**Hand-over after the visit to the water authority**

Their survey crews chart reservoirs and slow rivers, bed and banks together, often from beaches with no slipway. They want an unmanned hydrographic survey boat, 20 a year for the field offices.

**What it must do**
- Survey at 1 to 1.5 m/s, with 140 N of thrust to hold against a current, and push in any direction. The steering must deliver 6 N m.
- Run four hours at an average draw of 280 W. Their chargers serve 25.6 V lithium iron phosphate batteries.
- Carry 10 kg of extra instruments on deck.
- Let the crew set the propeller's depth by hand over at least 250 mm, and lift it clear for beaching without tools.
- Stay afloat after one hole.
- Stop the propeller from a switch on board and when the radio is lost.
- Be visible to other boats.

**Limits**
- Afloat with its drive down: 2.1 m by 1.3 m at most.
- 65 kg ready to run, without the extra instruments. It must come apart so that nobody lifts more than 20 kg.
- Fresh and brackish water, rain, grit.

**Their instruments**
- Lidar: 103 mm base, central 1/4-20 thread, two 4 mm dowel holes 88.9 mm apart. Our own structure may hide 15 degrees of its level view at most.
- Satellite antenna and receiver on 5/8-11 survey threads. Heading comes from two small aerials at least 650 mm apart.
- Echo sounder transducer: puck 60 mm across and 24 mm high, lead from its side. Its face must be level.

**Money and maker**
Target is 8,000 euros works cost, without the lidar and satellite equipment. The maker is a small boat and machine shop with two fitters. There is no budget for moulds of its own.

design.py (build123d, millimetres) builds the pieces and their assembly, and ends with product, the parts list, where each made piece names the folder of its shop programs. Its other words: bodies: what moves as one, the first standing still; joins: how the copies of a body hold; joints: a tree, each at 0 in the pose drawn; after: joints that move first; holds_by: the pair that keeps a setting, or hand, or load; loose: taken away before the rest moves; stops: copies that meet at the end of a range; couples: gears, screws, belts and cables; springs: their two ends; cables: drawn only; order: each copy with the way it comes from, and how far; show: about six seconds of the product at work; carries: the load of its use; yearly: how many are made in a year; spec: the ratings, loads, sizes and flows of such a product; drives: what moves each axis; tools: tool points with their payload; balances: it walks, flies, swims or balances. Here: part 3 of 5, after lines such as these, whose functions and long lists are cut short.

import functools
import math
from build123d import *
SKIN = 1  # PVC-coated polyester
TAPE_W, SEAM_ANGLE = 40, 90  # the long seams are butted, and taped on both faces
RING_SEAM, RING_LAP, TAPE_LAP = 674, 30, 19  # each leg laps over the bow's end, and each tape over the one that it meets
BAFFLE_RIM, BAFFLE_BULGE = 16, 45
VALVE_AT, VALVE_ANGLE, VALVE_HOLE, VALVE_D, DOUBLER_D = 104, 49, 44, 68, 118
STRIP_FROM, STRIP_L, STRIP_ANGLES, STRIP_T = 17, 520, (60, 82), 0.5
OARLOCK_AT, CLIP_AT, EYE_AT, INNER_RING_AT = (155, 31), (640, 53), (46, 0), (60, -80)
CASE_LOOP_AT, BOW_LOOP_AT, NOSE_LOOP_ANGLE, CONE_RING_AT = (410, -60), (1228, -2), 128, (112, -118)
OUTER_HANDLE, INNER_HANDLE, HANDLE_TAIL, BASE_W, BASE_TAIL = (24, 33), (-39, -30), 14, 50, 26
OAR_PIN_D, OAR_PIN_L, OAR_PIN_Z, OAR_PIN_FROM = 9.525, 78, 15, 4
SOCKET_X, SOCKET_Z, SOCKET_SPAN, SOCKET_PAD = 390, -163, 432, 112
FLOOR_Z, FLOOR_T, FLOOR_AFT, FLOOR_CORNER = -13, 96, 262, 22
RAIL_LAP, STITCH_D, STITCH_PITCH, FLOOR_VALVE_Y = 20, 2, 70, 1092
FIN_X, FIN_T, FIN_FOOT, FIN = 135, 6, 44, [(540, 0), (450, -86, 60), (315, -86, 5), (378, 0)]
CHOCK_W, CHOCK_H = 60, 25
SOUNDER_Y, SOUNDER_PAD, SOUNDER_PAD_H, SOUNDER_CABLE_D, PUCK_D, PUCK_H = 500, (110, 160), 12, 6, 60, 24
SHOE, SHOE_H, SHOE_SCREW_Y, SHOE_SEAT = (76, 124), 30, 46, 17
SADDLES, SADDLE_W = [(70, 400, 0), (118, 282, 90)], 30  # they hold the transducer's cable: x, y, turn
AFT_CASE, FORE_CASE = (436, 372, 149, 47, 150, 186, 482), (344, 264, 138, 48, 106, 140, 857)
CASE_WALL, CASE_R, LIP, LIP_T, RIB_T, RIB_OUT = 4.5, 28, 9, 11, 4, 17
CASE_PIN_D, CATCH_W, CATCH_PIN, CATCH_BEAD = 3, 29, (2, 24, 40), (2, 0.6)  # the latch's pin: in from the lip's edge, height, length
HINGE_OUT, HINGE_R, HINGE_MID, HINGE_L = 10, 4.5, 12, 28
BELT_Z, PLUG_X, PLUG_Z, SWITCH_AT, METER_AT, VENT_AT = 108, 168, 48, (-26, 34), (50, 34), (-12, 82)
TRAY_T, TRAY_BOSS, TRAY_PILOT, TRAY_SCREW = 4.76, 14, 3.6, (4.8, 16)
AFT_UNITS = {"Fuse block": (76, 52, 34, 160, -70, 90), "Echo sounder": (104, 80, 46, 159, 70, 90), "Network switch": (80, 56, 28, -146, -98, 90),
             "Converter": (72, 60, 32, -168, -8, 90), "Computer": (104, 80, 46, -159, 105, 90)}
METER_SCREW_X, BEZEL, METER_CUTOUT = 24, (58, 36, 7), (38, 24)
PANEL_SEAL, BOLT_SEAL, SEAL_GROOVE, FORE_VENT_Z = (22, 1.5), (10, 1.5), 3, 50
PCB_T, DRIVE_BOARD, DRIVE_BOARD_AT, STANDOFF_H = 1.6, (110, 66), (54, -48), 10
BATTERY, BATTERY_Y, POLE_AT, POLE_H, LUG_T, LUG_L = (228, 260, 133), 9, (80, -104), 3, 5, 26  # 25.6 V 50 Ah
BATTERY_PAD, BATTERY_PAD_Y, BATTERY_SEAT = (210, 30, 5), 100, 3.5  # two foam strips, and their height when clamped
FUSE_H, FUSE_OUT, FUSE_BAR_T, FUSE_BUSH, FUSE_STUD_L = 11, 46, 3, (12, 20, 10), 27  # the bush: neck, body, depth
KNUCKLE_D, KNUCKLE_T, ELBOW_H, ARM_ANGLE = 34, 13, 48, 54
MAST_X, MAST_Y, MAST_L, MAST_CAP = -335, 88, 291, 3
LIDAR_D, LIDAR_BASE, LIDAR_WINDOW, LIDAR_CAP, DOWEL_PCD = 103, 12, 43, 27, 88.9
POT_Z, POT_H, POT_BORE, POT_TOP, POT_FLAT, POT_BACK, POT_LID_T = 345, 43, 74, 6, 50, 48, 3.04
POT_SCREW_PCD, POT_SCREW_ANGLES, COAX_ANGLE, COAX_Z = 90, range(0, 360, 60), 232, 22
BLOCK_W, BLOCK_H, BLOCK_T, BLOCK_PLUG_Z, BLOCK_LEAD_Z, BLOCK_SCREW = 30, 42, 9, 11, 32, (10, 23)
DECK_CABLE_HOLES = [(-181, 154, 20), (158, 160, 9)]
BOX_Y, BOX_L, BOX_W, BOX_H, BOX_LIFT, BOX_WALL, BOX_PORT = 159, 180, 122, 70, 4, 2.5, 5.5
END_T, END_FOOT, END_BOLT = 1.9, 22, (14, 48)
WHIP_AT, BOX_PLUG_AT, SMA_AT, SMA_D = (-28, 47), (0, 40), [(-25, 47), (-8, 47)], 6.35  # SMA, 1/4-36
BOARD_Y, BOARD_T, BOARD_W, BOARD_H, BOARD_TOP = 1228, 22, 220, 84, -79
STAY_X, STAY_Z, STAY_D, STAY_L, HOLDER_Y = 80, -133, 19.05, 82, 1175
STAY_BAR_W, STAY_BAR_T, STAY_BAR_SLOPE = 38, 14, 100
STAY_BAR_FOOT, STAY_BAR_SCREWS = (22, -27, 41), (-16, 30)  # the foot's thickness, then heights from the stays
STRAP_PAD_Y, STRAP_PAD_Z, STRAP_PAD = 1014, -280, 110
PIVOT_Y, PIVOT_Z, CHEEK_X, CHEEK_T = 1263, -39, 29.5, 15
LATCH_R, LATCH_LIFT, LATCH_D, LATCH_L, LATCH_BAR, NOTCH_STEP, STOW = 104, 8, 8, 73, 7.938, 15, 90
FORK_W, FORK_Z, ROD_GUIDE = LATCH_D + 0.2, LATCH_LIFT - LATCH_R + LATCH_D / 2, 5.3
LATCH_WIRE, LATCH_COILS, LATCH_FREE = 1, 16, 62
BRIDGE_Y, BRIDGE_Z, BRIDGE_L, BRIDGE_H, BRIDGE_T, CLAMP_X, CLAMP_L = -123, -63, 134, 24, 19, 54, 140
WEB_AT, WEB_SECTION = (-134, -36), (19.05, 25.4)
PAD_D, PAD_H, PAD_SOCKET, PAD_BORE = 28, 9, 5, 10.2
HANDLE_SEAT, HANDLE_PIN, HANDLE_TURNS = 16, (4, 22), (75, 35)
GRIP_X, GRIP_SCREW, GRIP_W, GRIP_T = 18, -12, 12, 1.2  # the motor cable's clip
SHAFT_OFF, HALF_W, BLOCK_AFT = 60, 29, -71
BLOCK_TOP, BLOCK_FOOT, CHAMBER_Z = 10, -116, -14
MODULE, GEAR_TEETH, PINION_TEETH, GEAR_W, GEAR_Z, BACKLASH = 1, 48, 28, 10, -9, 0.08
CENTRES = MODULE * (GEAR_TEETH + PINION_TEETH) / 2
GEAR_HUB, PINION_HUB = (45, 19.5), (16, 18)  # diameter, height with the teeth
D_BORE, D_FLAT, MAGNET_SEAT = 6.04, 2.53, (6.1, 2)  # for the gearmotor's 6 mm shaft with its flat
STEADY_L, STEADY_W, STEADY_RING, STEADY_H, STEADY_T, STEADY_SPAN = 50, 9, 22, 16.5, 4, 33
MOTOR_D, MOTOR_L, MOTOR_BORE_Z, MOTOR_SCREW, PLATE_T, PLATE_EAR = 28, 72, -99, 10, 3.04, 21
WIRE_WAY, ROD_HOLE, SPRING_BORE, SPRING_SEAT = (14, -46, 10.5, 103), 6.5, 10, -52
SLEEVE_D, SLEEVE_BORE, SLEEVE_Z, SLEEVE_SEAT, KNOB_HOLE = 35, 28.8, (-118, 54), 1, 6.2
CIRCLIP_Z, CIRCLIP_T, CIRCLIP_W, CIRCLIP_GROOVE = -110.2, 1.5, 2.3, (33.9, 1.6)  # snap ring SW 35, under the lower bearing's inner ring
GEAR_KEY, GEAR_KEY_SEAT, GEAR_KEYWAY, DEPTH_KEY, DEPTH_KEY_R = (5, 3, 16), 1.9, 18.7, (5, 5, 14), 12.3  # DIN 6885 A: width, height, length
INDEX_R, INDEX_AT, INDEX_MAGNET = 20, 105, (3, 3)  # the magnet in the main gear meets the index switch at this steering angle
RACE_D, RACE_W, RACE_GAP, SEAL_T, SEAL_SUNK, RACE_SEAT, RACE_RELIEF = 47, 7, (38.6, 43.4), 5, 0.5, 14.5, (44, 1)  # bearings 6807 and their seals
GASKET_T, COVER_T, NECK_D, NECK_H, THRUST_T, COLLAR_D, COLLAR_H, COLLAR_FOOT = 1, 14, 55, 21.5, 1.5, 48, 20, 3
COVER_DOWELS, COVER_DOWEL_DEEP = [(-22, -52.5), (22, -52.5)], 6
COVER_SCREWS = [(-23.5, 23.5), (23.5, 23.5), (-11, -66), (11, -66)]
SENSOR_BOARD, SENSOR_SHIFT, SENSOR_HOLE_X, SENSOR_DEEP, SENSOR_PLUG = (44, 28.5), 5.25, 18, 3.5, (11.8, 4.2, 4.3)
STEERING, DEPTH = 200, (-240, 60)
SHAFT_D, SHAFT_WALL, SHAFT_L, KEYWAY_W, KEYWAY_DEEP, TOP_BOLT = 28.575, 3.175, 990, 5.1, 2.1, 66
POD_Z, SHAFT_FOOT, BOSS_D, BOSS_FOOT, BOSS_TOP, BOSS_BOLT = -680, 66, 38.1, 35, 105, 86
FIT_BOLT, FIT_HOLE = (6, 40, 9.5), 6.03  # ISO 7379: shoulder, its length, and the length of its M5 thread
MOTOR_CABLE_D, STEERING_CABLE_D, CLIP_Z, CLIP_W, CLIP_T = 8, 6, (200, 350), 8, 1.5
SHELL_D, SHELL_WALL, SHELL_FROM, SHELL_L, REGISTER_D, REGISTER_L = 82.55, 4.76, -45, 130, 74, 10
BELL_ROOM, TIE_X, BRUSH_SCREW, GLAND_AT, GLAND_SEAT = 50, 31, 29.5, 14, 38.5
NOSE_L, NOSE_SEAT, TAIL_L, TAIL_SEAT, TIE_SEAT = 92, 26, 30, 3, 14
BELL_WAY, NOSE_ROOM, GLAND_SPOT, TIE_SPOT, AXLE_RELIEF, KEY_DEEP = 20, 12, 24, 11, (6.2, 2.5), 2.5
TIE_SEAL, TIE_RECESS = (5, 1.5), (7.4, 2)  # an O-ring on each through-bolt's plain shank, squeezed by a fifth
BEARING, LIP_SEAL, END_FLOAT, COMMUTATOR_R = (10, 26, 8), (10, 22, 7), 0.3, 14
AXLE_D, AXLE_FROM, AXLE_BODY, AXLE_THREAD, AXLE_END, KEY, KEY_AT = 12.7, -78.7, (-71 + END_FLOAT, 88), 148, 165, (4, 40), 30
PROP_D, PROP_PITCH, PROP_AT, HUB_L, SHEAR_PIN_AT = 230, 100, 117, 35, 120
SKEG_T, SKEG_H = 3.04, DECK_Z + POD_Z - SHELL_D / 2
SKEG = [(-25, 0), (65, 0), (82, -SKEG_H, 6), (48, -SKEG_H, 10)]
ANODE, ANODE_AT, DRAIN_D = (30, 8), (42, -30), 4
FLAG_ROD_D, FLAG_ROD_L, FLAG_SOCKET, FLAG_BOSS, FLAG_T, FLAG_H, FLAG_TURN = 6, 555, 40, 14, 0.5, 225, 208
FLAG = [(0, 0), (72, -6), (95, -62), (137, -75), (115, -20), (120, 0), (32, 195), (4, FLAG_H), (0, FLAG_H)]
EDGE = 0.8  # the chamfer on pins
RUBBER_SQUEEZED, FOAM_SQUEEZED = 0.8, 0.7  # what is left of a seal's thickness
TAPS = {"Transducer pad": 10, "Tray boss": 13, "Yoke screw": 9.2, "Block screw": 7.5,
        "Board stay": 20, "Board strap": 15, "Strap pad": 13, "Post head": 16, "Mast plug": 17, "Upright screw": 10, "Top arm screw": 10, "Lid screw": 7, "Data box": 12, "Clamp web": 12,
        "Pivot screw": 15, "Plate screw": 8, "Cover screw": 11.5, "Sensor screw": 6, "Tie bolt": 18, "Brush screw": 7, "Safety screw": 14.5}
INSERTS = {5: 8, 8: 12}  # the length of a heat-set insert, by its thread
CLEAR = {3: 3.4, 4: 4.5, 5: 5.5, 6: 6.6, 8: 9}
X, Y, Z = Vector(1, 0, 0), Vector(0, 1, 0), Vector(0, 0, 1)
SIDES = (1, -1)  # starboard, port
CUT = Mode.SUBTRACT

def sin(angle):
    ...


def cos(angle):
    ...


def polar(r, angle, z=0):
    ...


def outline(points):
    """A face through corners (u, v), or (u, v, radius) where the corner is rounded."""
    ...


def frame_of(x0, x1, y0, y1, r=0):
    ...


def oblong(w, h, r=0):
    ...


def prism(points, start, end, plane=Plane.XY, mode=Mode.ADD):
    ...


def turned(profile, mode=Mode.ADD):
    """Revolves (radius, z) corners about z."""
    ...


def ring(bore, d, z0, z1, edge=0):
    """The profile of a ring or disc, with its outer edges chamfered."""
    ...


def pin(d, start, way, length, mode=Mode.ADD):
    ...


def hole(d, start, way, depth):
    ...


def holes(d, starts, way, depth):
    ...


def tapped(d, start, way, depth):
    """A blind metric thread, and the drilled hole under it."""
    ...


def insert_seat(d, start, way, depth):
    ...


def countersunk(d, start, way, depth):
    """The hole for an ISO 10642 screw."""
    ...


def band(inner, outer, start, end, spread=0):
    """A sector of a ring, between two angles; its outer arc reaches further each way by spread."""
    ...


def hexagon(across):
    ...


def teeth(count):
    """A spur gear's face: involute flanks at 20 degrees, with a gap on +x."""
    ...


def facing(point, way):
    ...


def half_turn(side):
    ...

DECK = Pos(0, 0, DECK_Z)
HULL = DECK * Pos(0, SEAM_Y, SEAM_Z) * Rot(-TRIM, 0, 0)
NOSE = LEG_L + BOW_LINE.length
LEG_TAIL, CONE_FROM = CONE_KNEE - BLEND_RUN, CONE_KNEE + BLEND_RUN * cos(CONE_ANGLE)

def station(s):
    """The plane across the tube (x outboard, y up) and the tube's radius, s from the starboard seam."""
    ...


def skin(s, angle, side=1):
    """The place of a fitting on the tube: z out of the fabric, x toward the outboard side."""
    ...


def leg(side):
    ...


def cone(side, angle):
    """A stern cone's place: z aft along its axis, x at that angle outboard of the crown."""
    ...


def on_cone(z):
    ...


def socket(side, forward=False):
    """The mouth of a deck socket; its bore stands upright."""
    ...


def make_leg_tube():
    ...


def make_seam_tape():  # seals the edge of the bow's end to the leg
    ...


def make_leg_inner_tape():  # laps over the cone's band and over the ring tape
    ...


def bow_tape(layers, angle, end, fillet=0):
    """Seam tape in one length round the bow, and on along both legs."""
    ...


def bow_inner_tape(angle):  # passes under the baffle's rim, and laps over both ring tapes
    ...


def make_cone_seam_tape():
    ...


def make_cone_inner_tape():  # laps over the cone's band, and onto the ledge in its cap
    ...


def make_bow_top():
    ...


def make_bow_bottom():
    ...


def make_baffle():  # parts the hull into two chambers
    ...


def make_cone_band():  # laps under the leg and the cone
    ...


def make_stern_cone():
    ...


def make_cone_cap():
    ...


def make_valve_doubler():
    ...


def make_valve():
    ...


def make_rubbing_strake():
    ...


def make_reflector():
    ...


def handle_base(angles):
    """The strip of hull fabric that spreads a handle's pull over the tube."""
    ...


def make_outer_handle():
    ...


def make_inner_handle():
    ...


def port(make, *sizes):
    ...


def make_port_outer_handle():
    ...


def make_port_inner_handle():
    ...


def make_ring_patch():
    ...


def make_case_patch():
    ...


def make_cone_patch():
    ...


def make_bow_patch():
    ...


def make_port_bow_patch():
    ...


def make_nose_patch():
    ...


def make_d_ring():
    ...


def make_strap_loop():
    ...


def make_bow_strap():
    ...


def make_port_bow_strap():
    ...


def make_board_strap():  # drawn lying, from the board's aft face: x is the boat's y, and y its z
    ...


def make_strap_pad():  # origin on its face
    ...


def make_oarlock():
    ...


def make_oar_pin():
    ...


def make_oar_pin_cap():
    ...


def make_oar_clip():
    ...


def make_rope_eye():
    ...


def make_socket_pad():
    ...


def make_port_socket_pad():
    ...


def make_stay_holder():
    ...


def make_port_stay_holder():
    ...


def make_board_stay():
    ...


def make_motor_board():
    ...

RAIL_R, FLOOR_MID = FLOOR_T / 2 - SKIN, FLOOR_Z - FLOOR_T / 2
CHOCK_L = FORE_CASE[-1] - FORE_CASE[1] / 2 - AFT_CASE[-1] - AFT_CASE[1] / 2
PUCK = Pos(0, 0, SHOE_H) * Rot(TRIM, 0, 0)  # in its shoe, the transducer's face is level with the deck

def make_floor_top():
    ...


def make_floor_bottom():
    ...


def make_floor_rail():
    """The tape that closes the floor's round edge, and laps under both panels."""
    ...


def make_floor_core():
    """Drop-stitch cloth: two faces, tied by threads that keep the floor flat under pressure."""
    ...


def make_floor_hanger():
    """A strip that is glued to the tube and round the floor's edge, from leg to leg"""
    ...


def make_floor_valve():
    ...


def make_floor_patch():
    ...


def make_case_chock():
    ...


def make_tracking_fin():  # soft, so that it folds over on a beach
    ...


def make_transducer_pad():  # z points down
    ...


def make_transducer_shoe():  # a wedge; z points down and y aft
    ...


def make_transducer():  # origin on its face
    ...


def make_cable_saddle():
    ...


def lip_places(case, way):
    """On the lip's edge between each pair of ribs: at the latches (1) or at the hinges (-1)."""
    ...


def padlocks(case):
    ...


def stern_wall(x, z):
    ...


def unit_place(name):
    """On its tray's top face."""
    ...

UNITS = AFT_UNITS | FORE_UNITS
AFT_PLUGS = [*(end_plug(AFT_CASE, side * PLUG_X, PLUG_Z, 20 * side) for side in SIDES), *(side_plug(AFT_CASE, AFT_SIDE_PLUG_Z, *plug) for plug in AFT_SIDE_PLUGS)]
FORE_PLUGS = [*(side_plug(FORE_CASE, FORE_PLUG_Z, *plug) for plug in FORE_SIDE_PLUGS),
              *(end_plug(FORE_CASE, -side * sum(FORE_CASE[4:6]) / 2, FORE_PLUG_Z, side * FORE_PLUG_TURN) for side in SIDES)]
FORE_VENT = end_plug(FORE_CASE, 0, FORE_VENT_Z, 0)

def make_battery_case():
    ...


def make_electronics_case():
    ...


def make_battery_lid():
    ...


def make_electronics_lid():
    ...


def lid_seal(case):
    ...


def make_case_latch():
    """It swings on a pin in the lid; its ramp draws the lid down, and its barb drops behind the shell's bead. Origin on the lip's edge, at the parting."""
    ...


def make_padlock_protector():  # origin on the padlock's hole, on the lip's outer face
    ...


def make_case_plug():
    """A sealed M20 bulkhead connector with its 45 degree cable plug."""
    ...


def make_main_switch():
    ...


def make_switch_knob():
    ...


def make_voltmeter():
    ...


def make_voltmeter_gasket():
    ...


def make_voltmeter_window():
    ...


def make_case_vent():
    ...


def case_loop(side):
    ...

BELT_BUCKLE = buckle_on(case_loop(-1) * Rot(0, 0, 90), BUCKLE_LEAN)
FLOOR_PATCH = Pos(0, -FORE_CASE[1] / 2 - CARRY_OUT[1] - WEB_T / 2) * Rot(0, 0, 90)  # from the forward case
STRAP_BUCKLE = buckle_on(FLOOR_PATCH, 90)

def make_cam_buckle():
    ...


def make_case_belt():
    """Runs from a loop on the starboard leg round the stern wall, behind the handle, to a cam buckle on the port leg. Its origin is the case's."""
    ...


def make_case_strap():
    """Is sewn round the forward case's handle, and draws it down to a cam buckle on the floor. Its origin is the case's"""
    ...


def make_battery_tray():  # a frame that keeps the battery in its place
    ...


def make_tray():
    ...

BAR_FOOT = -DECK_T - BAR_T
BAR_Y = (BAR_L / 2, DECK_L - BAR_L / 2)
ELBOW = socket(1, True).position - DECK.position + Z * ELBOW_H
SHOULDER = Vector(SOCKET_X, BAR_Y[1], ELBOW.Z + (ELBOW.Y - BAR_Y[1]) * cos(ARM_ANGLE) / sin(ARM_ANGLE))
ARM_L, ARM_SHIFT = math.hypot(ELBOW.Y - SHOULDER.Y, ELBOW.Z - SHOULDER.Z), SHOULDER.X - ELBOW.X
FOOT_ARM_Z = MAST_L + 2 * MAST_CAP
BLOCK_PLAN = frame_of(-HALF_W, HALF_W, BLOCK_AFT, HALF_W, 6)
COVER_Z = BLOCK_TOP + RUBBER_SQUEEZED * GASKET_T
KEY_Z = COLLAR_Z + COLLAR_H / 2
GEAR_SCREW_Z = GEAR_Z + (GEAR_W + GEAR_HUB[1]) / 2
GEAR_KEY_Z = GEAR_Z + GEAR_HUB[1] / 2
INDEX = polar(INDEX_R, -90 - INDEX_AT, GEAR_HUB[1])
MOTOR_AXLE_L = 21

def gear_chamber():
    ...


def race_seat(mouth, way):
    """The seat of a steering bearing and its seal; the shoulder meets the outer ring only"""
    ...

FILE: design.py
def make_steering_block():
    with BuildPart() as part:
        prism(BLOCK_PLAN, BLOCK_FOOT, BLOCK_TOP)
        extrude(Pos(0, 0, CHAMBER_Z) * gear_chamber(), amount=BLOCK_TOP - CHAMBER_Z, mode=CUT)
        hole(SLEEVE_D + 1, Z * CHAMBER_Z, -Z, CHAMBER_Z - BLOCK_FOOT)
        race_seat(Z * BLOCK_FOOT, Z)
        hole(MOTOR_D + 0.5, (0, -CENTRES, CHAMBER_Z), -Z, CHAMBER_Z - MOTOR_BORE_Z)
        hole(WIRE_WAY[2], (*WIRE_WAY[:2], BLOCK_TOP), -Z, WIRE_WAY[3])
        hole(12, (0, -CENTRES, BLOCK_FOOT), Z, MOTOR_BORE_Z - BLOCK_FOOT)  # M12 x 1.5 gland
        hole(ROD_HOLE, (0, -SHAFT_OFF, BLOCK_TOP), -Z, BLOCK_TOP - SPRING_SEAT)
        hole(SPRING_BORE, (0, -SHAFT_OFF, BLOCK_FOOT), Z, SPRING_SEAT - BLOCK_FOOT)
        prism(frame_of(-HALF_W, HALF_W, -SHAFT_OFF - FORK_W / 2, -SHAFT_OFF + FORK_W / 2), BLOCK_FOOT, FORK_Z, mode=CUT)
        for side in SIDES:
            tapped(8, (side * HALF_W, -SHAFT_OFF, 0), X * -side, TAPS["Pivot screw"])
            tapped(4, (side * PLATE_EAR, -CENTRES, CHAMBER_Z), -Z, TAPS["Plate screw"])
        for x, y in COVER_SCREWS:
            tapped(3, (x, y, BLOCK_TOP), -Z, TAPS["Cover screw"])
        holes(4, [(x, y, BLOCK_TOP) for x, y in COVER_DOWELS], -Z, COVER_DOWEL_DEEP)
    return part.part


def make_cover_gasket():
    with BuildPart() as part:
        with BuildSketch():
            add(outline(BLOCK_PLAN))
            add(gear_chamber(), mode=CUT)
            with Locations(*COVER_SCREWS):
                Circle(CLEAR[3] / 2, mode=CUT)
            with Locations(*COVER_DOWELS):
                Circle(2.05, mode=CUT)
            with Locations((0, -SHAFT_OFF)):
                Circle(2.8, mode=CUT)
        extrude(amount=GASKET_T)
    return part.part


def sensor_room():
    return Pos(0, SENSOR_SHIFT - CENTRES) * outline(oblong(SENSOR_BOARD[0] + 2, SENSOR_BOARD[1] + 2, 3.5))


def make_steering_cover():
    with BuildPart() as part:
        prism(BLOCK_PLAN, 0, COVER_T)
        pin(NECK_D, Z * COVER_T, Z, NECK_H - COVER_T)
        hole(SLEEVE_D + 1, (0, 0, 0), Z, NECK_H)
        race_seat(Z * NECK_H, -Z)
        hole(ROD_GUIDE, Y * -SHAFT_OFF, Z, COVER_T)
        extrude(sensor_room(), amount=SENSOR_DEEP, dir=Z, mode=CUT)
        for side in SIDES:
            tapped(3, (side * SENSOR_HOLE_X, -CENTRES, SENSOR_DEEP), Z, TAPS["Sensor screw"])
        for x, y in COVER_SCREWS:
            hole(CLEAR[3], (x, y, 0), Z, COVER_T)
        holes(4.03, COVER_DOWELS, Z, COVER_DOWEL_DEEP)
    return part.part


def make_sensor_board():  # origin on the pinion's axis
    with BuildPart() as part:
        prism(oblong(*SENSOR_BOARD, 3), 0, PCB_T, Plane((0, -SENSOR_SHIFT, 0)))
        for side in SIDES:
            hole(3.2, X * side * SENSOR_HOLE_X, Z, PCB_T)
    return part.part


def make_motor_plate():
    with BuildPart() as part:
        with BuildSketch():
            Circle(15.5)
            RectangleRounded(2 * PLATE_EAR + 8, 14, 5)
            Circle(5.1, mode=CUT)
            with Locations((-PLATE_EAR, 0), (PLATE_EAR, 0)):
                Circle(CLEAR[4] / 2, mode=CUT)
        extrude(amount=PLATE_T)
        for way in SIDES:
            countersunk(3, (0, way * MOTOR_SCREW, PLATE_T), -Z, PLATE_T)
    return part.part


def make_steering_motor():
    with BuildPart() as part:
        turned([(3.05, 2), (5, 2), (5, 0), (MOTOR_D / 2, 0), (MOTOR_D / 2, -38), (MOTOR_D / 2 - 0.3, -38), (MOTOR_D / 2 - 0.3, -MOTOR_L, 1), (0, -MOTOR_L), (0, -8.2), (3.05, -8.2)])
        for way in SIDES:
            hole(3, Y * way * MOTOR_SCREW, -Z, 7)
    return part.part


def make_steering_motor_shaft():
    with BuildPart() as part:
        turned(ring(0, 5.98, -8, MOTOR_AXLE_L, 0.4))
        prism(frame_of(2.5, 4, -4, 4), GEAR_Z - CHAMBER_Z, MOTOR_AXLE_L, mode=CUT)
    return part.part


def spur_gear(count, hub_d, height):
    extrude(teeth(count), amount=GEAR_W, dir=Z)
    turned([(0, GEAR_W), (hub_d / 2, GEAR_W), (hub_d / 2, height - 0.5), (hub_d / 2 - 0.5, height), (0, height)])


def make_main_gear():
    with BuildPart() as part:
        spur_gear(GEAR_TEETH, *GEAR_HUB)
        hole(SLEEVE_D + 0.04, (0, 0, 0), Z, GEAR_HUB[1])
        hole(4, Z * (GEAR_SCREW_Z - GEAR_Z), Y, GEAR_HUB[0])
        prism(frame_of(0, GEAR_KEYWAY, -GEAR_KEY[0] / 2, GEAR_KEY[0] / 2), 0, GEAR_HUB[1], mode=CUT)
        hole(INDEX_MAGNET[0] + 0.1, INDEX, -Z, INDEX_MAGNET[1])
    return part.part


def make_pinion():  # its hub runs in the steady
    with BuildPart() as part:
        spur_gear(PINION_TEETH, PINION_HUB[0] - 0.04, PINION_HUB[1])
        with BuildSketch():
            Circle(D_BORE / 2)
            add(outline(frame_of(D_FLAT, D_BORE, -D_BORE, D_BORE)), mode=CUT)
        extrude(amount=PINION_HUB[1], mode=CUT)
        hole(MAGNET_SEAT[0], Z * PINION_HUB[1], -Z, MAGNET_SEAT[1])
    return part.part

def make_pinion_steady():  # takes the teeth's side load off the gearmotor's shaft
    with BuildPart() as part:
        with BuildSketch() as plan:
            Circle(STEADY_RING / 2)
            RectangleRounded(STEADY_L, STEADY_W, 3)
            fillet(plan.vertices().filter_by(lambda corner: 0 < abs(corner.X) < STEADY_RING / 2 - 0.1), 4)
        extrude(amount=STEADY_H)
        prism(oblong(STEADY_SPAN, 2 * STEADY_RING), 0, STEADY_H - STEADY_T, mode=CUT)
        hole(PINION_HUB[0], (0, 0, 0), Z, STEADY_H)
        holes(CLEAR[4], [X * side * PLATE_EAR for side in SIDES], Z, STEADY_H)
    return part.part


def parallel_key(sizes, plane=Plane.XY, mode=Mode.ADD):
    with BuildSketch(plane, mode=Mode.PRIVATE) as plan:
        SlotOverall(sizes[2], sizes[0])
    extrude(plan.sketch, amount=sizes[1], mode=mode)


def make_key(sizes):
    with BuildPart() as part:
        parallel_key(sizes)
    return part.part


GEAR_KEY_PLANE = Plane((SLEEVE_D / 2 - GEAR_KEY_SEAT, 0, GEAR_KEY_Z), x_dir=Z, z_dir=X)
DEPTH_KEY_PLANE = Plane((0, DEPTH_KEY_R, KEY_Z), x_dir=Z, z_dir=Y)
SLEEVE_SCREWS = [(4, Y, GEAR_SCREW_Z), (5, X, KEY_Z)]


def make_steering_sleeve():
    """A slide fit in both bearings, between the collar and a circlip, so that the cover lifts off with its bearing.
    One key takes the gear's torque. The other lies in a slot under the collar, and slides in the shaft's keyway"""
    with BuildPart() as part:
        turned(ring(SLEEVE_BORE, SLEEVE_D - 0.02, *SLEEVE_Z, 0.8))
        turned(ring(CIRCLIP_GROOVE[0], SLEEVE_D, CIRCLIP_Z, CIRCLIP_Z + CIRCLIP_GROOVE[1]), CUT)
        parallel_key(GEAR_KEY, GEAR_KEY_PLANE, CUT)
        parallel_key(DEPTH_KEY, DEPTH_KEY_PLANE.offset(1), CUT)
        for d, way, z in SLEEVE_SCREWS:  # the set screws that keep gear and collar from sliding bear on these seats
            hole(d + 0.1, way * (SLEEVE_D / 2) + Z * z, -way, SLEEVE_SEAT)
        hole(KNOB_HOLE, Z * KEY_Z, -X, SLEEVE_D)
    return part.part


def make_steering_inner_ring():  # with the room that its balls take
    with BuildPart() as part:
        turned(ring(SLEEVE_D, RACE_GAP[0], 0, RACE_W))
        turned(ring(RACE_GAP[0], RACE_GAP[1] - 0.1, 0.5, RACE_W - 0.5))
    return part.part


def lip_seal(bore, d, t):
    with BuildPart() as part:
        turned([(bore / 2, 0), (d / 2, 0), (d / 2, t), (d / 2 - 1, t), (d / 2 - 1, 1.5), (bore / 2 + 1, 1.5), (bore / 2 + 1, t - 1), (bore / 2, t - 1)])
    return part.part


def make_thrust_washer():
    with BuildPart() as part:
        turned(ring(SLEEVE_D + 0.3, NECK_D, 0, THRUST_T))
    return part.part


def make_circlip():
    bore = CIRCLIP_GROOVE[0] / 2
    with BuildPart() as part:
        extrude(band(bore, bore + CIRCLIP_W, 6, 354), amount=CIRCLIP_T, dir=Z)
    return part.part


def make_depth_collar():
    with BuildPart() as part:
        turned(ring(SLEEVE_D + 0.04, COLLAR_D, 0, COLLAR_H, 1))
        turned(ring(SLEEVE_D + 0.04, NECK_D, 0, COLLAR_FOOT, 0.5))
        hole(6, Z * COLLAR_H / 2, -X, COLLAR_D)
        hole(5, Z * COLLAR_H / 2, X, COLLAR_D)
    return part.part


def make_latch_pin():
    with BuildPart() as part:
        turned(ring(0, LATCH_BAR, -LATCH_L / 2, LATCH_L / 2, EDGE))
        hole(5, X * -LATCH_D, X, 2 * LATCH_D)
    return part.part


def make_latch_spring():
    with BuildPart() as part:
        turned(ring(SPRING_BORE - 1 - 2 * LATCH_WIRE, SPRING_BORE - 1, 0, SPRING_SEAT + LATCH_R - LATCH_D / 2))
    return part.part


def make_latch_horn():
    with BuildPart() as part:
        prism([(5.5, 0), (5.5, 18, 20), (-4, 48, 2), (-10, 46, 2), (-5.5, 22, 20), (-5.5, 0)], -7, 7, Plane.YZ)
        insert_seat(5, (0, 0, 0), Z, 14.5)
    return part.part


# ---------------------------------------------------------------- shaft and pod; z of a pod piece runs along the pod, y is up
KEY_ON_SHAFT = PIVOT_Z + KEY_Z - POD_Z - SHAFT_FOOT
KEY_REACH = (DEPTH_KEY[2] - KEYWAY_W) / 2
KEYWAY = (KEY_ON_SHAFT - DEPTH[1] - KEY_REACH, KEY_ON_SHAFT - DEPTH[0] + KEY_REACH)
SHELL_R, SHELL_TO = SHELL_D / 2, SHELL_FROM + SHELL_L
CLIP_Y = (SHAFT_D + MOTOR_CABLE_D) / 2 + CLIP_T
O_RING_AT, O_RING_W, O_RING_R = -6.5, 2.65, REGISTER_D / 2 - 1.6


def make_shaft():
    with BuildPart() as part:
        turned(ring(SHAFT_D - 2 * SHAFT_WALL, SHAFT_D, 0, SHAFT_L))
        prism(frame_of(-KEYWAY_W / 2, KEYWAY_W / 2, KEYWAY[0] - KEYWAY_W / 2, KEYWAY[1] + KEYWAY_W / 2, KEYWAY_W / 2),
              -SHAFT_D, KEYWAY_DEEP - SHAFT_D / 2, Plane.XZ, CUT)
        hole(FIT_HOLE, (-SHAFT_D, 0, BOSS_BOLT - SHAFT_FOOT), X, 2 * SHAFT_D)
        hole(CLEAR[5], (-SHAFT_D, 0, SHAFT_L - TOP_BOLT), X, 2 * SHAFT_D)
    return part.part


def make_cable_clip():  # keeps the motor cable's slack out of the propeller
    with BuildPart() as part:
        for more, mode in ((2 * CLIP_T, Mode.ADD), (0, CUT)):
            pin(SHAFT_D + more, (0, 0, 0), Z, CLIP_W, mode)
            pin(MOTOR_CABLE_D + more, Y * CLIP_Y, Z, CLIP_W, mode)
    return part.part


def make_flag_plug():
    r = SHAFT_D / 2 - SHAFT_WALL - 0.1
    with BuildPart() as part:
        turned([(0, -TOP_BOLT - 12), (r - 1, -TOP_BOLT - 12), (r, -TOP_BOLT - 11), (r, 0), (SHAFT_D / 2 - 1.5, 0), (SHAFT_D / 2 - 1.5, 3), (7, 6), (5.5, FLAG_BOSS), (0, FLAG_BOSS)])
        hole(FLAG_ROD_D + 0.1, Z * FLAG_BOSS, -Z, FLAG_SOCKET)
        hole(CLEAR[5], (-SHAFT_D, 0, -TOP_BOLT), X, 2 * SHAFT_D)
    return part.part


def make_flag_rod():
    with BuildPart() as part:
        turned(ring(0, FLAG_ROD_D, 0, FLAG_ROD_L, 0.5))
    return part.part


FLAG_HEM = 270


def make_flag():
    r = FLAG_ROD_D / 2 + 0.05
    with BuildPart() as part:
        prism(FLAG, r, r + FLAG_T, Plane.XZ)
        revolve(Plane.YZ * outline(frame_of(-r - FLAG_T, -r, 0, FLAG_H)), Axis((0, 0, 0), -Z), FLAG_HEM)
    return part.part


def make_pod_shell():
    r, bore, seat, deep = SHELL_R, SHELL_R - SHELL_WALL, REGISTER_D / 2, REGISTER_L + 1
    end = [(bore, deep), (seat, deep), (seat, 1), (seat + 1, 0), (r, 0)]
    with BuildPart() as part:
        turned(end + [(x, SHELL_L - z) for x, z in end[::-1]])
    return part.part


def make_pod_boss():  # origin on the pod's axis
    with BuildPart() as part:
        turned([(0, BOSS_FOOT), (BOSS_D / 2, BOSS_FOOT), (BOSS_D / 2, BOSS_TOP - 2), (BOSS_D / 2 - 2, BOSS_TOP), (SHAFT_D / 2 + 0.6, BOSS_TOP),
                (SHAFT_D / 2 + 0.1, BOSS_TOP - 0.5), (SHAFT_D / 2 + 0.1, SHAFT_FOOT), (0, SHAFT_FOOT)])
        hole(SHELL_D, Y * -BOSS_D, Y, 2 * BOSS_D)
        hole(FIT_HOLE, (-BOSS_D, 0, BOSS_BOLT), X, 2 * BOSS_D)
        hole(DRAIN_D, (0, -BOSS_D, SHAFT_FOOT), Y, 2 * BOSS_D)
    return part.part


def make_boss_bolt():
    d, shoulder, thread_l = FIT_BOLT
    r, end = d / 2 - 0.01, -shoulder - thread_l
    with BuildPart() as part:
        turned([(0, end), (2, end), (2.5, end + 0.5), (2.5, -shoulder), (r, -shoulder), (r, 0), (5, 0), (5, 4), (4.5, 4.5), (0, 4.5)])
        prism(hexagon(3), 2, 4.5, mode=CUT)
    return part.part


def make_skeg():
    with BuildPart() as part:
        prism(SKEG, 0, SKEG_T)
        hole(CLEAR[5], ANODE_AT, Z, SKEG_T)
    return part.part


def make_anode():  # on a bare spot of the skeg
    with BuildPart() as part:
        turned([(CLEAR[5] / 2, 0), (ANODE[0] / 2, 0), (ANODE[0] / 2, ANODE[1], 6), (CLEAR[5] / 2, ANODE[1])])
    return part.part


def bell_register():
    """The spigot of an end bell, with its O-ring groove."""
    r = REGISTER_D / 2 - 0.04
    return [(BELL_ROOM / 2, -REGISTER_L), (r - 0.8, -REGISTER_L), (r, 0.8 - REGISTER_L), (r, O_RING_AT), (O_RING_R, O_RING_AT),
            (O_RING_R, O_RING_AT + O_RING_W), (r, O_RING_AT + O_RING_W), (r, 0), (SHELL_R, 0)]


def bearing_seat(z):
    r = BEARING[1] / 2 + 0.008  # H7: the bearings are pressed on the axle, and slide in here
    return [(BELL_WAY / 2, z + BEARING[2]), (r, z + BEARING[2]), (r, z + 0.5), (r + 0.5, z), (BELL_ROOM / 2, z)]


def make_nose_bell():
    with BuildPart() as part:
        turned([*bell_register(), (SHELL_R, 52, 70), (15, NOSE_L, 20), (0, NOSE_L), (0, NOSE_SEAT + NOSE_ROOM), (BELL_WAY / 2, NOSE_SEAT + NOSE_ROOM), *bearing_seat(NOSE_SEAT)])
        hole(GLAND_SPOT, (0, GLAND_SEAT, GLAND_AT), Y, 10)
        hole(16, (0, GLAND_SEAT, GLAND_AT), -Y, GLAND_SEAT - 20)  # M16 x 1.5 gland
        for side in SIDES:
            tapped(5, (side * TIE_X, 0, -REGISTER_L), Z, TAPS["Tie bolt"])
            tapped(3, (0, side * BRUSH_SCREW, -REGISTER_L), Z, TAPS["Brush screw"])
    return part.part


def make_tail_bell():
    seal = LIP_SEAL[1] / 2
    with BuildPart() as part:
        turned([*bell_register(), (SHELL_R, 9, 14), (30, TAIL_L), (seal + 0.5, TAIL_L), (seal, TAIL_L - 0.5), (seal, TAIL_L - LIP_SEAL[2]),
                (BELL_WAY / 2, TAIL_L - LIP_SEAL[2]), *bearing_seat(TAIL_SEAT)])
        for side in SIDES:
            hole(CLEAR[5], (side * TIE_X, 0, -REGISTER_L), Z, TAIL_L + REGISTER_L)
            hole(TIE_RECESS[0], (side * TIE_X, 0, TIE_SEAT), -Z, TIE_RECESS[1])
            prism(frame_of(side * (TIE_X - TIE_SPOT / 2), side * SHELL_D, -TIE_SPOT / 2, TIE_SPOT / 2, TIE_SPOT / 2), TIE_SEAT, TAIL_L, mode=CUT)
    return part.part


def make_field_magnet():
    with BuildPart() as part:
        revolve(Plane.XZ * outline(frame_of(28.2, SHELL_R - SHELL_WALL - 0.03, -6, 66)), Axis.Z, 120)
    return part.part


def make_armature():  # a cone leads the brushes onto the commutator
    bore = AXLE_D / 2 + 0.03
    with BuildPart() as part:
        turned([(bore, -40), (9, -40), (COMMUTATOR_R, -33), (COMMUTATOR_R, -18), (16, -18), (16, -14),
                (23, -14, 5), (23, -2), (27.5, -2), (27.5, 62), (23, 62), (23, 74, 5), (bore, 74)])
        with PolarLocations(27.5, 12):
            with Locations((0, 0, 30)):
                Box(6, 2.5, 64, mode=CUT)
        prism(frame_of(-KEY[0] / 2, KEY[0] / 2, 0, AXLE_D / 2 + 1.8), -40, 74, mode=CUT)
    return part.part


def make_brush_card():
    with BuildPart() as part:
        turned(ring(2 * COMMUTATOR_R + 4, 69, 0, 2.5))
        for side in SIDES:
            prism(frame_of(side * 16.5, side * 27.5, -6, 6), 2.5, 13)
            prism(frame_of(side * (COMMUTATOR_R + 0.02), side * 16.5, -3.5, 3.5), 4, 11)
            hole(6, X * side * TIE_X, Z, 2.5)
            hole(CLEAR[3], Y * side * BRUSH_SCREW, Z, 2.5)
    return part.part


def key_plan():
    return frame_of(-KEY[0] / 2, KEY[0] / 2, KEY_AT - KEY[1] / 2, KEY_AT + KEY[1] / 2, KEY[0] / 2)


def make_motor_axle():
    body, neck, start = AXLE_D / 2, AXLE_RELIEF[0] / 2, AXLE_THREAD + AXLE_RELIEF[1]
    r, eased, seat_end = BEARING[0] / 2 + 0.005, BEARING[0] / 2 - 0.02, AXLE_BODY[1] + BEARING[2]  # k6 under the bearings; the rest lets them slide on
    with BuildPart() as part:
        turned([(0, AXLE_FROM), (r - 0.5, AXLE_FROM), (r, AXLE_FROM + 0.5), (r, AXLE_BODY[0]), (body, AXLE_BODY[0]), (body, AXLE_BODY[1]), (r, AXLE_BODY[1]),
                (r, seat_end), (eased, seat_end + 0.5), (eased, AXLE_THREAD - 1), (4, AXLE_THREAD), (neck, AXLE_THREAD), (neck, start),
                (4, start), (4, AXLE_END - 0.8), (3.2, AXLE_END), (0, AXLE_END)])
        prism(key_plan(), -AXLE_D, KEY_DEEP - body, Plane.XZ, CUT)
        hole(3, (-AXLE_D, 0, SHEAR_PIN_AT), X, 2 * AXLE_D)
    return part.part


def make_axle_key():  # DIN 6885 A, 4 x 4 x 40
    with BuildPart() as part:
        prism(key_plan(), KEY_DEEP - KEY[0] - AXLE_D / 2, KEY_DEEP - AXLE_D / 2, Plane.XZ)
    return part.part


def make_propeller():
    rows = [(15, 32, 11, 0), (40, 46, 9, 1), (65, 54, 6.5, 3), (86, 50, 4.5, 7), (103, 36, 3, 12), (112, 20, 2.2, 16), (PROP_D / 2, 8, 1.8, 18)]  # radius, chord, thickness, sweep
    sections = []
    for r, chord, thick, sweep_back in rows:
        angle = math.degrees(math.atan(PROP_PITCH / (2 * math.pi * r)))
        plane = Plane((r, -sweep_back, HUB_L / 2 - 1), x_dir=(0, cos(angle), -sin(angle)), z_dir=X)
        lens = [Edge.make_three_point_arc((way * chord / 2, way * 0.5), (0, way * thick / 2), (-way * chord / 2, way * 0.5)) for way in SIDES]
        sections.append(plane * Face(Wire([*lens, *(Edge.make_line((way * chord / 2, -0.5), (way * chord / 2, 0.5)) for way in SIDES)])))
    with BuildPart() as part:
        revolve(Plane.YZ * outline([(0, 0), (29, 0, 1), (29, HUB_L - 2, 4), (12, HUB_L), (0, HUB_L)]), Axis.Z)
        blade = loft(sections, mode=Mode.PRIVATE)
        with PolarLocations(0, 2):
            add(blade)
        hole(BEARING[0] + 0.3, (0, 0, 0), Z, HUB_L)
        prism(oblong(27, 3.4), 0, SHEAR_PIN_AT - PROP_AT + 1.5, mode=CUT)
    return part.part


# ---------------------------------------------------------------- standard parts
HEADS = {"ISO4762": {3: (5.5, 3), 4: (7, 4), 5: (8.5, 5), 6: (10, 6), 6.35: (9.5, 6.35), 8: (13, 8)},
         "ISO7380": {3: (5.7, 1.65), 4: (7.6, 2.2), 5: (9.5, 2.75), 8: (14, 4.4)}, "TAPPING": {4.8: (9.1, 4)}}
NUTS = {"ISO10511": {3: (5.5, 2.4, 4), 4: (7, 3.2, 5), 5: (8, 4.7, 6.2), 6: (10, 5.2, 7), 8: (13, 6.8, 9.2)},
        "ISO4032": {5: (8, 4.7, 4.7)}, "ISO4035": {12: (18, 6, 6)}, "panel": {6.35: (8, 2, 2), 20: (26, 6, 6)}}
WASHERS = {4: (4.3, 9, 0.8), 5: (5.3, 10, 1), 6: (6.4, 12, 1.6), 8: (8.4, 16, 1.6)}


@functools.cache
def screw(standard, d, length):
    shank = [(0, -length), (0.38 * d, -length), (d / 2, 0.12 * d - length)]
    with BuildPart() as part:
        if standard == "ISO10642":
            top = 0
            turned([*shank, (d / 2, -0.62 * d), (1.12 * d, 0), (0, 0)])
        else:
            across, top = HEADS[standard][d]
            crown = [(across / 2, 0.9 * top), (0.45 * across, top)] if standard == "ISO4762" else [(across / 2, 0.15 * top), (0.38 * across, top, 0.5 * top)]
            turned([*shank, (d / 2, 0), (across / 2, 0), *crown, (0, top)])
        prism(hexagon((0.8 if standard == "ISO4762" else 0.6) * d), top - 0.45 * d, top, mode=CUT)
    return part.part


@functools.cache
def stud(d, length):
    with BuildPart() as part:
        turned([(0, -length), (0.4 * d, -length), (d / 2, 0.1 * d - length), (d / 2, 0), (0, 0)])
    return part.part


def set_screw(d, length):
    with BuildPart() as part:
        add(stud(d, length))
        prism(hexagon(d / 2), -2, 0, mode=CUT)
    return part.part


@functools.cache
def nut(standard, d):
    across, height, total = NUTS[standard][d]
    with BuildPart() as part:
        prism(hexagon(across), 0, height)
        if total > height:
            turned([(0, height), (0.47 * across, height), (0.4 * across, total), (0, total)])
        hole(d, (0, 0, 0), Z, total)
    return part.part


def wing_nut():
    with BuildPart() as part:
        turned([(0, 0), (5, 0), (4, 6.5), (0, 6.5)])
        for side in SIDES:
            prism([(side * 3.5, 1.2), (side * 12.5, 11.5), (side * 8.5, 13), (side * 3.5, 6.5)], -1, 1, Plane.XZ)
        hole(5, (0, 0, 0), Z, 6.5)
    return part.part


@functools.cache
def plain_ring(bore, d, t, edge=0):
    with BuildPart() as part:
        turned(ring(bore, d, 0, t, edge))
    return part.part


def washer(d):
    return plain_ring(*WASHERS[d])


def insert(d):
    with BuildPart() as part:
        turned(ring(d, d + 1, -INSERTS[d], 0))
    return part.part


def gland(thread, across, height, bore):
    with BuildPart() as part:
        turned([(0, -8), (thread / 2, -8), (thread / 2, 5.5), (across * 0.555, 5.5), (across * 0.555, height - 6, 5), (across * 0.4, height), (0, height)])
        prism(hexagon(across), 0, 3.5)
        hole(bore, Z * -8, Z, height + 8)
    return part.part


def o_ring(bore, cord):
    with BuildPart() as part:
        Torus((bore + cord) / 2, cord / 2)
    return part.part


# ---------------------------------------------------------------- places
AFT = HULL * Pos(0, AFT_CASE[-1], FLOOR_Z)
FORE = HULL * Pos(0, FORE_CASE[-1], FLOOR_Z) * Rot(0, 0, 180)
BATTERY_FOOT = AFT * Pos(0, BATTERY_Y, CASE_WALL + BATTERY_SEAT)
BATTERY_TOP = BATTERY_FOOT * Pos(0, 0, BATTERY[2])
PLUS, MINUS = (BATTERY_TOP * Pos(side * POLE_AT[0], POLE_AT[1], POLE_H) for side in SIDES)
FUSE = PLUS * Pos(FUSE_OUT, 0, FUSE_BAR_T)
LUGS = [MINUS * Rot(0, 0, 90), FUSE * Pos(0, 0, FUSE_H) * Rot(0, 0, 90)]
BATTERY_TRAY, TRAY = (case * Pos(0, 0, CASE_WALL + TRAY_BOSS) for case in (AFT, FORE))
ON_TRAY = {name: (BATTERY_TRAY if name in AFT_UNITS else TRAY) * unit_place(name) for name in UNITS}
UNDER_FLOOR = HULL * Pos(0, 0, FLOOR_Z - FLOOR_T)
SOUNDER = UNDER_FLOOR * Pos(0, SOUNDER_Y, 0) * Rot(180, 0, 0)
SHOE_SOLE = SOUNDER * Pos(0, 0, SOUNDER_PAD_H)
SADDLE_PLACES = [UNDER_FLOOR * Pos(x, y) * Rot(0, 0, turn) * Rot(180, 0, 0) for x, y, turn in SADDLES]
CHOCKS = [FORE * Pos(side * (FORE_CASE[4] - RIB_T / 2 - CHOCK_W / 2 - 0.5), way * (FORE_CASE[1] + CHOCK_L) / 2) for way in SIDES for side in SIDES]
MAST = DECK * Pos(MAST_X, MAST_Y, 0)
POT = MAST * Pos(0, 0, POT_Z)
LIDAR = POT * Pos(0, 0, POT_H)
POT_WALL = POT * Plane((0, -POT_BACK, 0), x_dir=X, z_dir=-Y).location
CONNECTORS = POT_WALL * Pos(0, 0, RUBBER_SQUEEZED * GASKET_T)
MAST_PLUGS = [MAST, MAST * Pos(0, 0, FOOT_ARM_Z) * Rot(180, 0, 0)]
BOX = DECK * Pos(0, BOX_Y, 0)
GROMMET, LEAD_HOLE = (DECK * Pos(x, y) for x, y, _ in DECK_CABLE_HOLES)
PIVOT = DECK * Pos(0, PIVOT_Y, PIVOT_Z)
STEER = PIVOT * Pos(0, SHAFT_OFF, 0)
PINION = STEER * Pos(0, -CENTRES, 0) * Rot(0, 0, 180 / PINION_TEETH)
STEADY = STEER * Pos(0, -CENTRES, CHAMBER_Z + PLATE_T)
RACE_SEATS = [STEER * facing(Z * (BLOCK_FOOT + RACE_SEAT), -Z), STEER * Pos(0, 0, COVER_Z + NECK_H - RACE_SEAT)]
SENSOR = STEER * Pos(0, -CENTRES, COVER_Z + SENSOR_DEEP) * Rot(180, 0, 0)
KEEL = DECK * Pos(0, PIVOT_Y + SHAFT_OFF, POD_Z)
SHAFT_TOP = KEEL * Pos(0, 0, SHAFT_FOOT + SHAFT_L)
POD = KEEL * Plane((0, 0, 0), x_dir=X, z_dir=-Y).location
NOSE_BELL, TAIL_BELL = POD * Pos(0, 0, SHELL_FROM) * Rot(0, 180, 0), POD * Pos(0, 0, SHELL_TO)
SKEG_FACE = POD * Plane((SKEG_T / 2, -SHELL_R, 0), x_dir=Z, z_dir=-X).location
DOWN = Rot(180, 0, 0)
POD_GLAND, STEERING_GLAND = NOSE_BELL * facing((0, GLAND_SEAT, GLAND_AT), Y), STEER * Pos(0, -CENTRES, BLOCK_FOOT) * DOWN
BEARINGS = [POD * Pos(0, 0, AXLE_FROM), TAIL_BELL * Pos(0, 0, TAIL_SEAT)]
FEED, DECK_LINE, SOUNDER_LINE, LIDAR_LINE, LINK, FEED_END, LINK_END, RADIO_LINE, MOTOR_LINE, STEERING_LINE = range(10)
PLUGS = [AFT * place for place in AFT_PLUGS] + [FORE * place for place in FORE_PLUGS]
SWITCH, METER_SEAT, VENT = (AFT * Plane(stern_wall(*at), x_dir=X, z_dir=-Y).location for at in (SWITCH_AT, METER_AT, VENT_AT))
METER = METER_SEAT * Pos(0, 0, RUBBER_SQUEEZED * GASKET_T)
VENTS = [VENT, FORE * FORE_VENT]
SEALED = [*PLUGS, SWITCH, *VENTS]
CLAMPS = [PIVOT * facing((side * CLAMP_X, BOARD_Y - PIVOT_Y, BRIDGE_Z), -Y) for side in SIDES]
HANDLES = [place * Pos(0, 0, PAD_H - PAD_SOCKET + CLAMP_L - HANDLE_SEAT) * Rot(0, 0, turn) for place, turn in zip(CLAMPS, HANDLE_TURNS)]
HANDLE_PINS = [place * facing((0, -HANDLE_PIN[1] / 2, HANDLE_SEAT / 2), Y) for place in HANDLES]
CABLE_GRIP = PIVOT * Plane((GRIP_X, WEB_AT[0] - WEB_SECTION[0] / 2, WEB_AT[1]), x_dir=X, z_dir=-Y).location
LEG_SEAMS = [leg(side) * Plane((0, 0, 0), x_dir=X * side, z_dir=Y).location for side in SIDES]
CONE_SEAMS = [cone(side, SEAM_ANGLE) for side in SIDES]
INNER_RINGS = [HULL * skin(*INNER_RING_AT, side) * Rot(0, 0, 180) for side in SIDES]
CONE_RINGS = [cone(side, CONE_RING_AT[1]) * on_cone(CONE_RING_AT[0]) for side in SIDES]
VALVES = [cone(side, -VALVE_ANGLE) * on_cone(VALVE_AT) for side in SIDES]
OAR_PINS = [HULL * skin(*OARLOCK_AT, side) * facing((OAR_PIN_FROM, 0, OAR_PIN_Z), X) for side in SIDES]
LOOPS = [*(HULL * skin(*BOW_LOOP_AT, side) for side in SIDES), HULL * skin(NOSE, NOSE_LOOP_ANGLE), HULL * case_loop(1) * Rot(0, 0, 90)]
SUPPORT_FEET = [socket(side, True) * half_turn(side) for side in SIDES]
SUPPORT_HEADS = [DECK * Plane((side * SOCKET_X, BAR_Y[1], BAR_FOOT), x_dir=X * side, z_dir=-Z).location for side in SIDES]
SUPPORT_ARMS = [DECK * Plane((side * (ELBOW.X + ARM_SHIFT / 2), ELBOW.Y, ELBOW.Z), x_dir=X * side, z_dir=(0, SHOULDER.Y - ELBOW.Y, SHOULDER.Z - ELBOW.Z)).location for side in SIDES]
KNUCKLES = [foot * Pos(0, 0, ELBOW_H) for foot in SUPPORT_FEET] + [arm * Pos(ARM_SHIFT / 2, 0, ARM_L) for arm in SUPPORT_ARMS]
PARTINGS = [(case * Pos(0, 0, sizes[2]), sizes) for case, sizes in ((AFT, AFT_CASE), (FORE, FORE_CASE))]
LATCHES, HINGES = ([parting * place for parting, sizes in PARTINGS for place in lip_places(sizes, way)] for way in SIDES)
LATCH_PINS = [place * facing((-side * CATCH_PIN[2] / 2, *CATCH_PIN[:2]), X * side) for place, side in zip(LATCHES, SIDES * 2)]
HINGE_PINS = [place * facing((-side * HINGE_L / 2, -HINGE_OUT, 0), X * side) for place, side in zip(HINGES, SIDES * 2)]
PROTECTORS = [parting * place * Rot(turn, 0, 0) * Pos(0, 0, LIP_T) for parting, sizes in PARTINGS for turn in (180, 0) for place in padlocks(sizes)]


def on_end_plate(side, y, z):
    return BOX * Plane((side * (BOX_L / 2 + END_T), y, z), x_dir=Y * side, z_dir=X * side).location


SMA_PLUGS = [*(on_end_plate(1, *at) for at in SMA_AT), POT * facing(polar(LIDAR_D / 2, COAX_ANGLE, COAX_Z), polar(1, COAX_ANGLE))]
ROUND_PLUGS = [on_end_plate(-1, *BOX_PLUG_AT), CONNECTORS * Pos(0, BLOCK_PLUG_Z, BLOCK_T)]
WHIP = on_end_plate(-1, *WHIP_AT)


def behind(place, depth):
    return place * Pos(0, 0, -depth) * DOWN


def copies(shape, places):
    return [place * shape for place in places]


if __name__ == "__main__":
    assembly = Compound(children=[
        HULL * make_bow_bottom(),  # Bow bottom-1
        HULL * make_bow_top(),  # Bow top-1
        HULL * station(NOSE)[0].location * Pos(0, 0, -BAFFLE_RIM / 2) * make_baffle(),  # Baffle-1
        *copies(make_seam_tape(), LEG_SEAMS),  # Seam tape
        HULL * bow_inner_tape(SEAM_ANGLE),  # Outboard inner tape-1
        HULL * bow_inner_tape(-SEAM_ANGLE),  # Inboard inner tape-1
        *copies(make_leg_tube(), [place * Pos(0, 0, -LEG_TAIL) for place in LEG_SEAMS]),  # Leg tube
        *copies(make_leg_inner_tape(), LEG_SEAMS),  # Leg inner tape
        *copies(make_cone_band(), CONE_SEAMS),  # Cone band
        *copies(make_stern_cone(), [cone(side, -VALVE_ANGLE) for side in SIDES]),  # Stern cone
        *copies(make_cone_inner_tape(), CONE_SEAMS),  # Cone inner tape
        *copies(make_cone_seam_tape(), CONE_SEAMS),  # Cone seam tape
        *copies(make_cone_cap(), CONE_SEAMS),  # Cone cap
        *copies(make_valve_doubler(), VALVES),  # Valve doubler
        *copies(make_valve(), VALVES),  # Valve
        HULL * bow_tape(1, -SEAM_ANGLE, [(1, RING_SEAM - TAPE_W)]),  # Bow seam tape-1
        HULL * bow_tape(1, SEAM_ANGLE, [(1, -LEG_TAIL)]),  # Outboard seam tape-1
        HULL * make_rubbing_strake(),  # Rubbing strake-1
        *copies(make_reflector(), [leg(side) * Plane(Y * STRIP_FROM, x_dir=(sin(a), 0, cos(a)), z_dir=Y).location for side, a in zip(SIDES, (STRIP_ANGLES[0], -STRIP_ANGLES[1]))]),  # Reflector

        HULL * handle_base(OUTER_HANDLE),  # Outer handle base-1
        HULL * port(handle_base, OUTER_HANDLE),  # Port outer handle base-1
        HULL * handle_base(INNER_HANDLE),  # Inner handle base-1
        HULL * port(handle_base, INNER_HANDLE),  # Port inner handle base-1
        HULL * make_outer_handle(),  # Outer handle-1
        HULL * make_port_outer_handle(),  # Port outer handle-1
        HULL * make_inner_handle(),  # Inner handle-1
        HULL * make_port_inner_handle(),  # Port inner handle-1
        *copies(make_ring_patch(), INNER_RINGS),  # Ring patch
        *copies(make_cone_patch(), CONE_RINGS),  # Cone patch
        *copies(make_d_ring(), INNER_RINGS + CONE_RINGS),  # D-ring
        LOOPS[0] * make_bow_patch(),  # Bow patch-1
        LOOPS[1] * make_port_bow_patch(),  # Port bow patch-1
        LOOPS[2] * make_nose_patch(),  # Nose patch-1
        HULL * case_loop(1) * make_case_patch(),  # Case patch-1
        HULL * case_loop(-1) * make_case_patch(),  # Buckle patch-1
        *copies(make_strap_loop(), LOOPS),  # Strap loop
        HULL * make_bow_strap(),  # Bow strap-1
        HULL * make_port_bow_strap(),  # Port bow strap-1
        DECK * Pos(0, STRAP_PAD_Y, STRAP_PAD_Z) * make_strap_pad(),  # Strap pad-1
        DECK * Pos(0, BOARD_Y, STAY_Z) * Plane.YZ.location * make_board_strap(),  # Board strap-1
        DECK * facing((0, STRAP_PAD_Y - STAY_BAR_T, STRAP_PAD_Z), -Y) * screw("ISO7380", 8, 25),  # Pad screw-1
        *copies(screw("ISO10642", 8, 35), [DECK * facing((0, BOARD_Y + BOARD_T, STAY_Z + z), Y) for z in STAY_BAR_SCREWS]),  # Strap screw
        *copies(make_oarlock(), [HULL * skin(*OARLOCK_AT, side) for side in SIDES]),  # Oarlock
        *copies(make_oar_pin(), OAR_PINS),  # Oar pin
        *copies(make_oar_pin_cap(), [place * Pos(0, 0, OAR_PIN_L) for place in OAR_PINS]),  # Oar pin cap
        *copies(make_oar_clip(), [HULL * skin(*CLIP_AT, side) for side in SIDES]),  # Oar clip
        *copies(make_rope_eye(), [HULL * skin(*EYE_AT, side) for side in SIDES]),  # Rope eye
        *copies(make_socket_pad(), [socket(1), socket(1, True)]),  # Socket pad
        *copies(make_port_socket_pad(), [socket(-1), socket(-1, True)]),  # Port socket pad
        DECK * Pos(STAY_X, HOLDER_Y, STAY_Z) * make_stay_holder(),  # Stay holder-1
        DECK * Pos(-STAY_X, HOLDER_Y, STAY_Z) * make_port_stay_holder(),  # Port stay holder-1
        *copies(make_board_stay(), [DECK * facing((side * STAY_X, BOARD_Y - STAY_L, STAY_Z), Y) for side in SIDES]),  # Board stay
        DECK * Plane((0, BOARD_Y + BOARD_T, BOARD_TOP), x_dir=-X, z_dir=Y).location * make_motor_board(),  # Motor board-1
        *copies(screw("ISO10642", 8, 40), [DECK * facing((side * STAY_X, BOARD_Y + BOARD_T, STAY_Z), Y) for side in SIDES]),  # Stay screw

        UNDER_FLOOR * make_floor_bottom(),  # Floor bottom-1
        HULL * Pos(0, 0, FLOOR_MID) * make_floor_rail(),  # Floor rail-1
        HULL * Pos(0, 0, FLOOR_MID) * make_floor_core(),  # Floor core-1
        HULL * Pos(0, 0, FLOOR_Z - SKIN) * make_floor_top(),  # Floor top-1
        HULL * Pos(0, FLOOR_VALVE_Y, FLOOR_Z) * make_floor_valve(),  # Floor valve-1
        HULL * make_floor_hanger(),  # Floor hanger-1
        *copies(make_case_chock(), CHOCKS),  # Case chock
        FORE * FLOOR_PATCH * make_floor_patch(),  # Floor patch-1
        *copies(make_cam_buckle(), [HULL * BELT_BUCKLE, FORE * STRAP_BUCKLE]),  # Cam buckle
        *copies(make_tracking_fin(), [UNDER_FLOOR * Pos(side * FIN_X, 0) for side in SIDES]),  # Tracking fin
        SOUNDER * make_transducer_pad(),  # Transducer pad-1
        SHOE_SOLE * make_transducer_shoe(),  # Transducer shoe-1
        SHOE_SOLE * PUCK * make_transducer(),  # Transducer-1
        *copies(screw("ISO4762", 5, 25), [SHOE_SOLE * Pos(0, way * SHOE_SCREW_Y, SHOE_SEAT) for way in SIDES]),  # Shoe screw
        *copies(make_cable_saddle(), SADDLE_PLACES),  # Cable saddle

        AFT * make_battery_case(),  # Battery case-1
        AFT * Pos(0, 0, AFT_CASE[2]) * lid_seal(AFT_CASE),  # Battery seal-1
        AFT * Pos(0, 0, AFT_CASE[2]) * make_battery_lid(),  # Battery lid-1
        FORE * make_electronics_case(),  # Electronics case-1
        FORE * Pos(0, 0, FORE_CASE[2]) * lid_seal(FORE_CASE),  # Electronics seal-1
        FORE * Pos(0, 0, FORE_CASE[2]) * make_electronics_lid(),  # Electronics lid-1
        *copies(make_case_latch(), LATCHES),  # Case latch
        *copies(plain_ring(0, CASE_PIN_D, CATCH_PIN[2], 0.3), LATCH_PINS),  # Case latch pin
        *copies(plain_ring(0, CASE_PIN_D, HINGE_L, 0.3), HINGE_PINS),  # Hinge pin
        *copies(make_padlock_protector(), PROTECTORS),  # Padlock protector
        *copies(make_case_plug(), [PLUGS[FEED], PLUGS[FEED_END]]),  # Case plug
        *copies(make_case_plug(), [PLUGS[DECK_LINE], PLUGS[LIDAR_LINE]]),  # Data plug
        *copies(make_case_plug(), [PLUGS[LINK], PLUGS[LINK_END]]),  # Link plug
        PLUGS[SOUNDER_LINE] * make_case_plug(),  # Sounder plug-1
        PLUGS[MOTOR_LINE] * make_case_plug(),  # Motor plug-1
        PLUGS[RADIO_LINE] * make_case_plug(),  # Aerial plug-1
        PLUGS[STEERING_LINE] * make_case_plug(),  # Steering plug-1
        *copies(nut("panel", 20), [behind(place, CASE_WALL) for place in (*PLUGS, SWITCH)]),  # Plug nut
        *copies(o_ring(*PANEL_SEAL), [place * Pos(0, 0, 0.4 * PANEL_SEAL[1]) for place in SEALED]),  # Panel seal
        SWITCH * make_main_switch(),  # Main switch-1
        SWITCH * Pos(0, 0, 5) * make_switch_knob(),  # Switch knob-1
        METER_SEAT * make_voltmeter_gasket(),  # Voltmeter gasket-1
        METER * make_voltmeter(),  # Voltmeter-1
        METER * make_voltmeter_window(),  # Voltmeter window-1
        *copies(screw("ISO7380", 3, 16), [METER * Pos(side * METER_SCREW_X, 0, 4) for side in SIDES]),  # Voltmeter screw
        *copies(nut("ISO10511", 3), [behind(METER_SEAT * Pos(side * METER_SCREW_X, 0), CASE_WALL) for side in SIDES]),  # Voltmeter nut
        *copies(make_case_vent(), VENTS),  # Case vent
        *copies(nut("ISO4035", 12), [behind(place, CASE_WALL) for place in VENTS]),  # Vent nut
        AFT * make_case_belt(),  # Case belt-1
        FORE * make_case_strap(),  # Case strap-1
        BATTERY_TRAY * make_battery_tray(),  # Battery tray-1
        TRAY * make_tray(),  # Tray-1
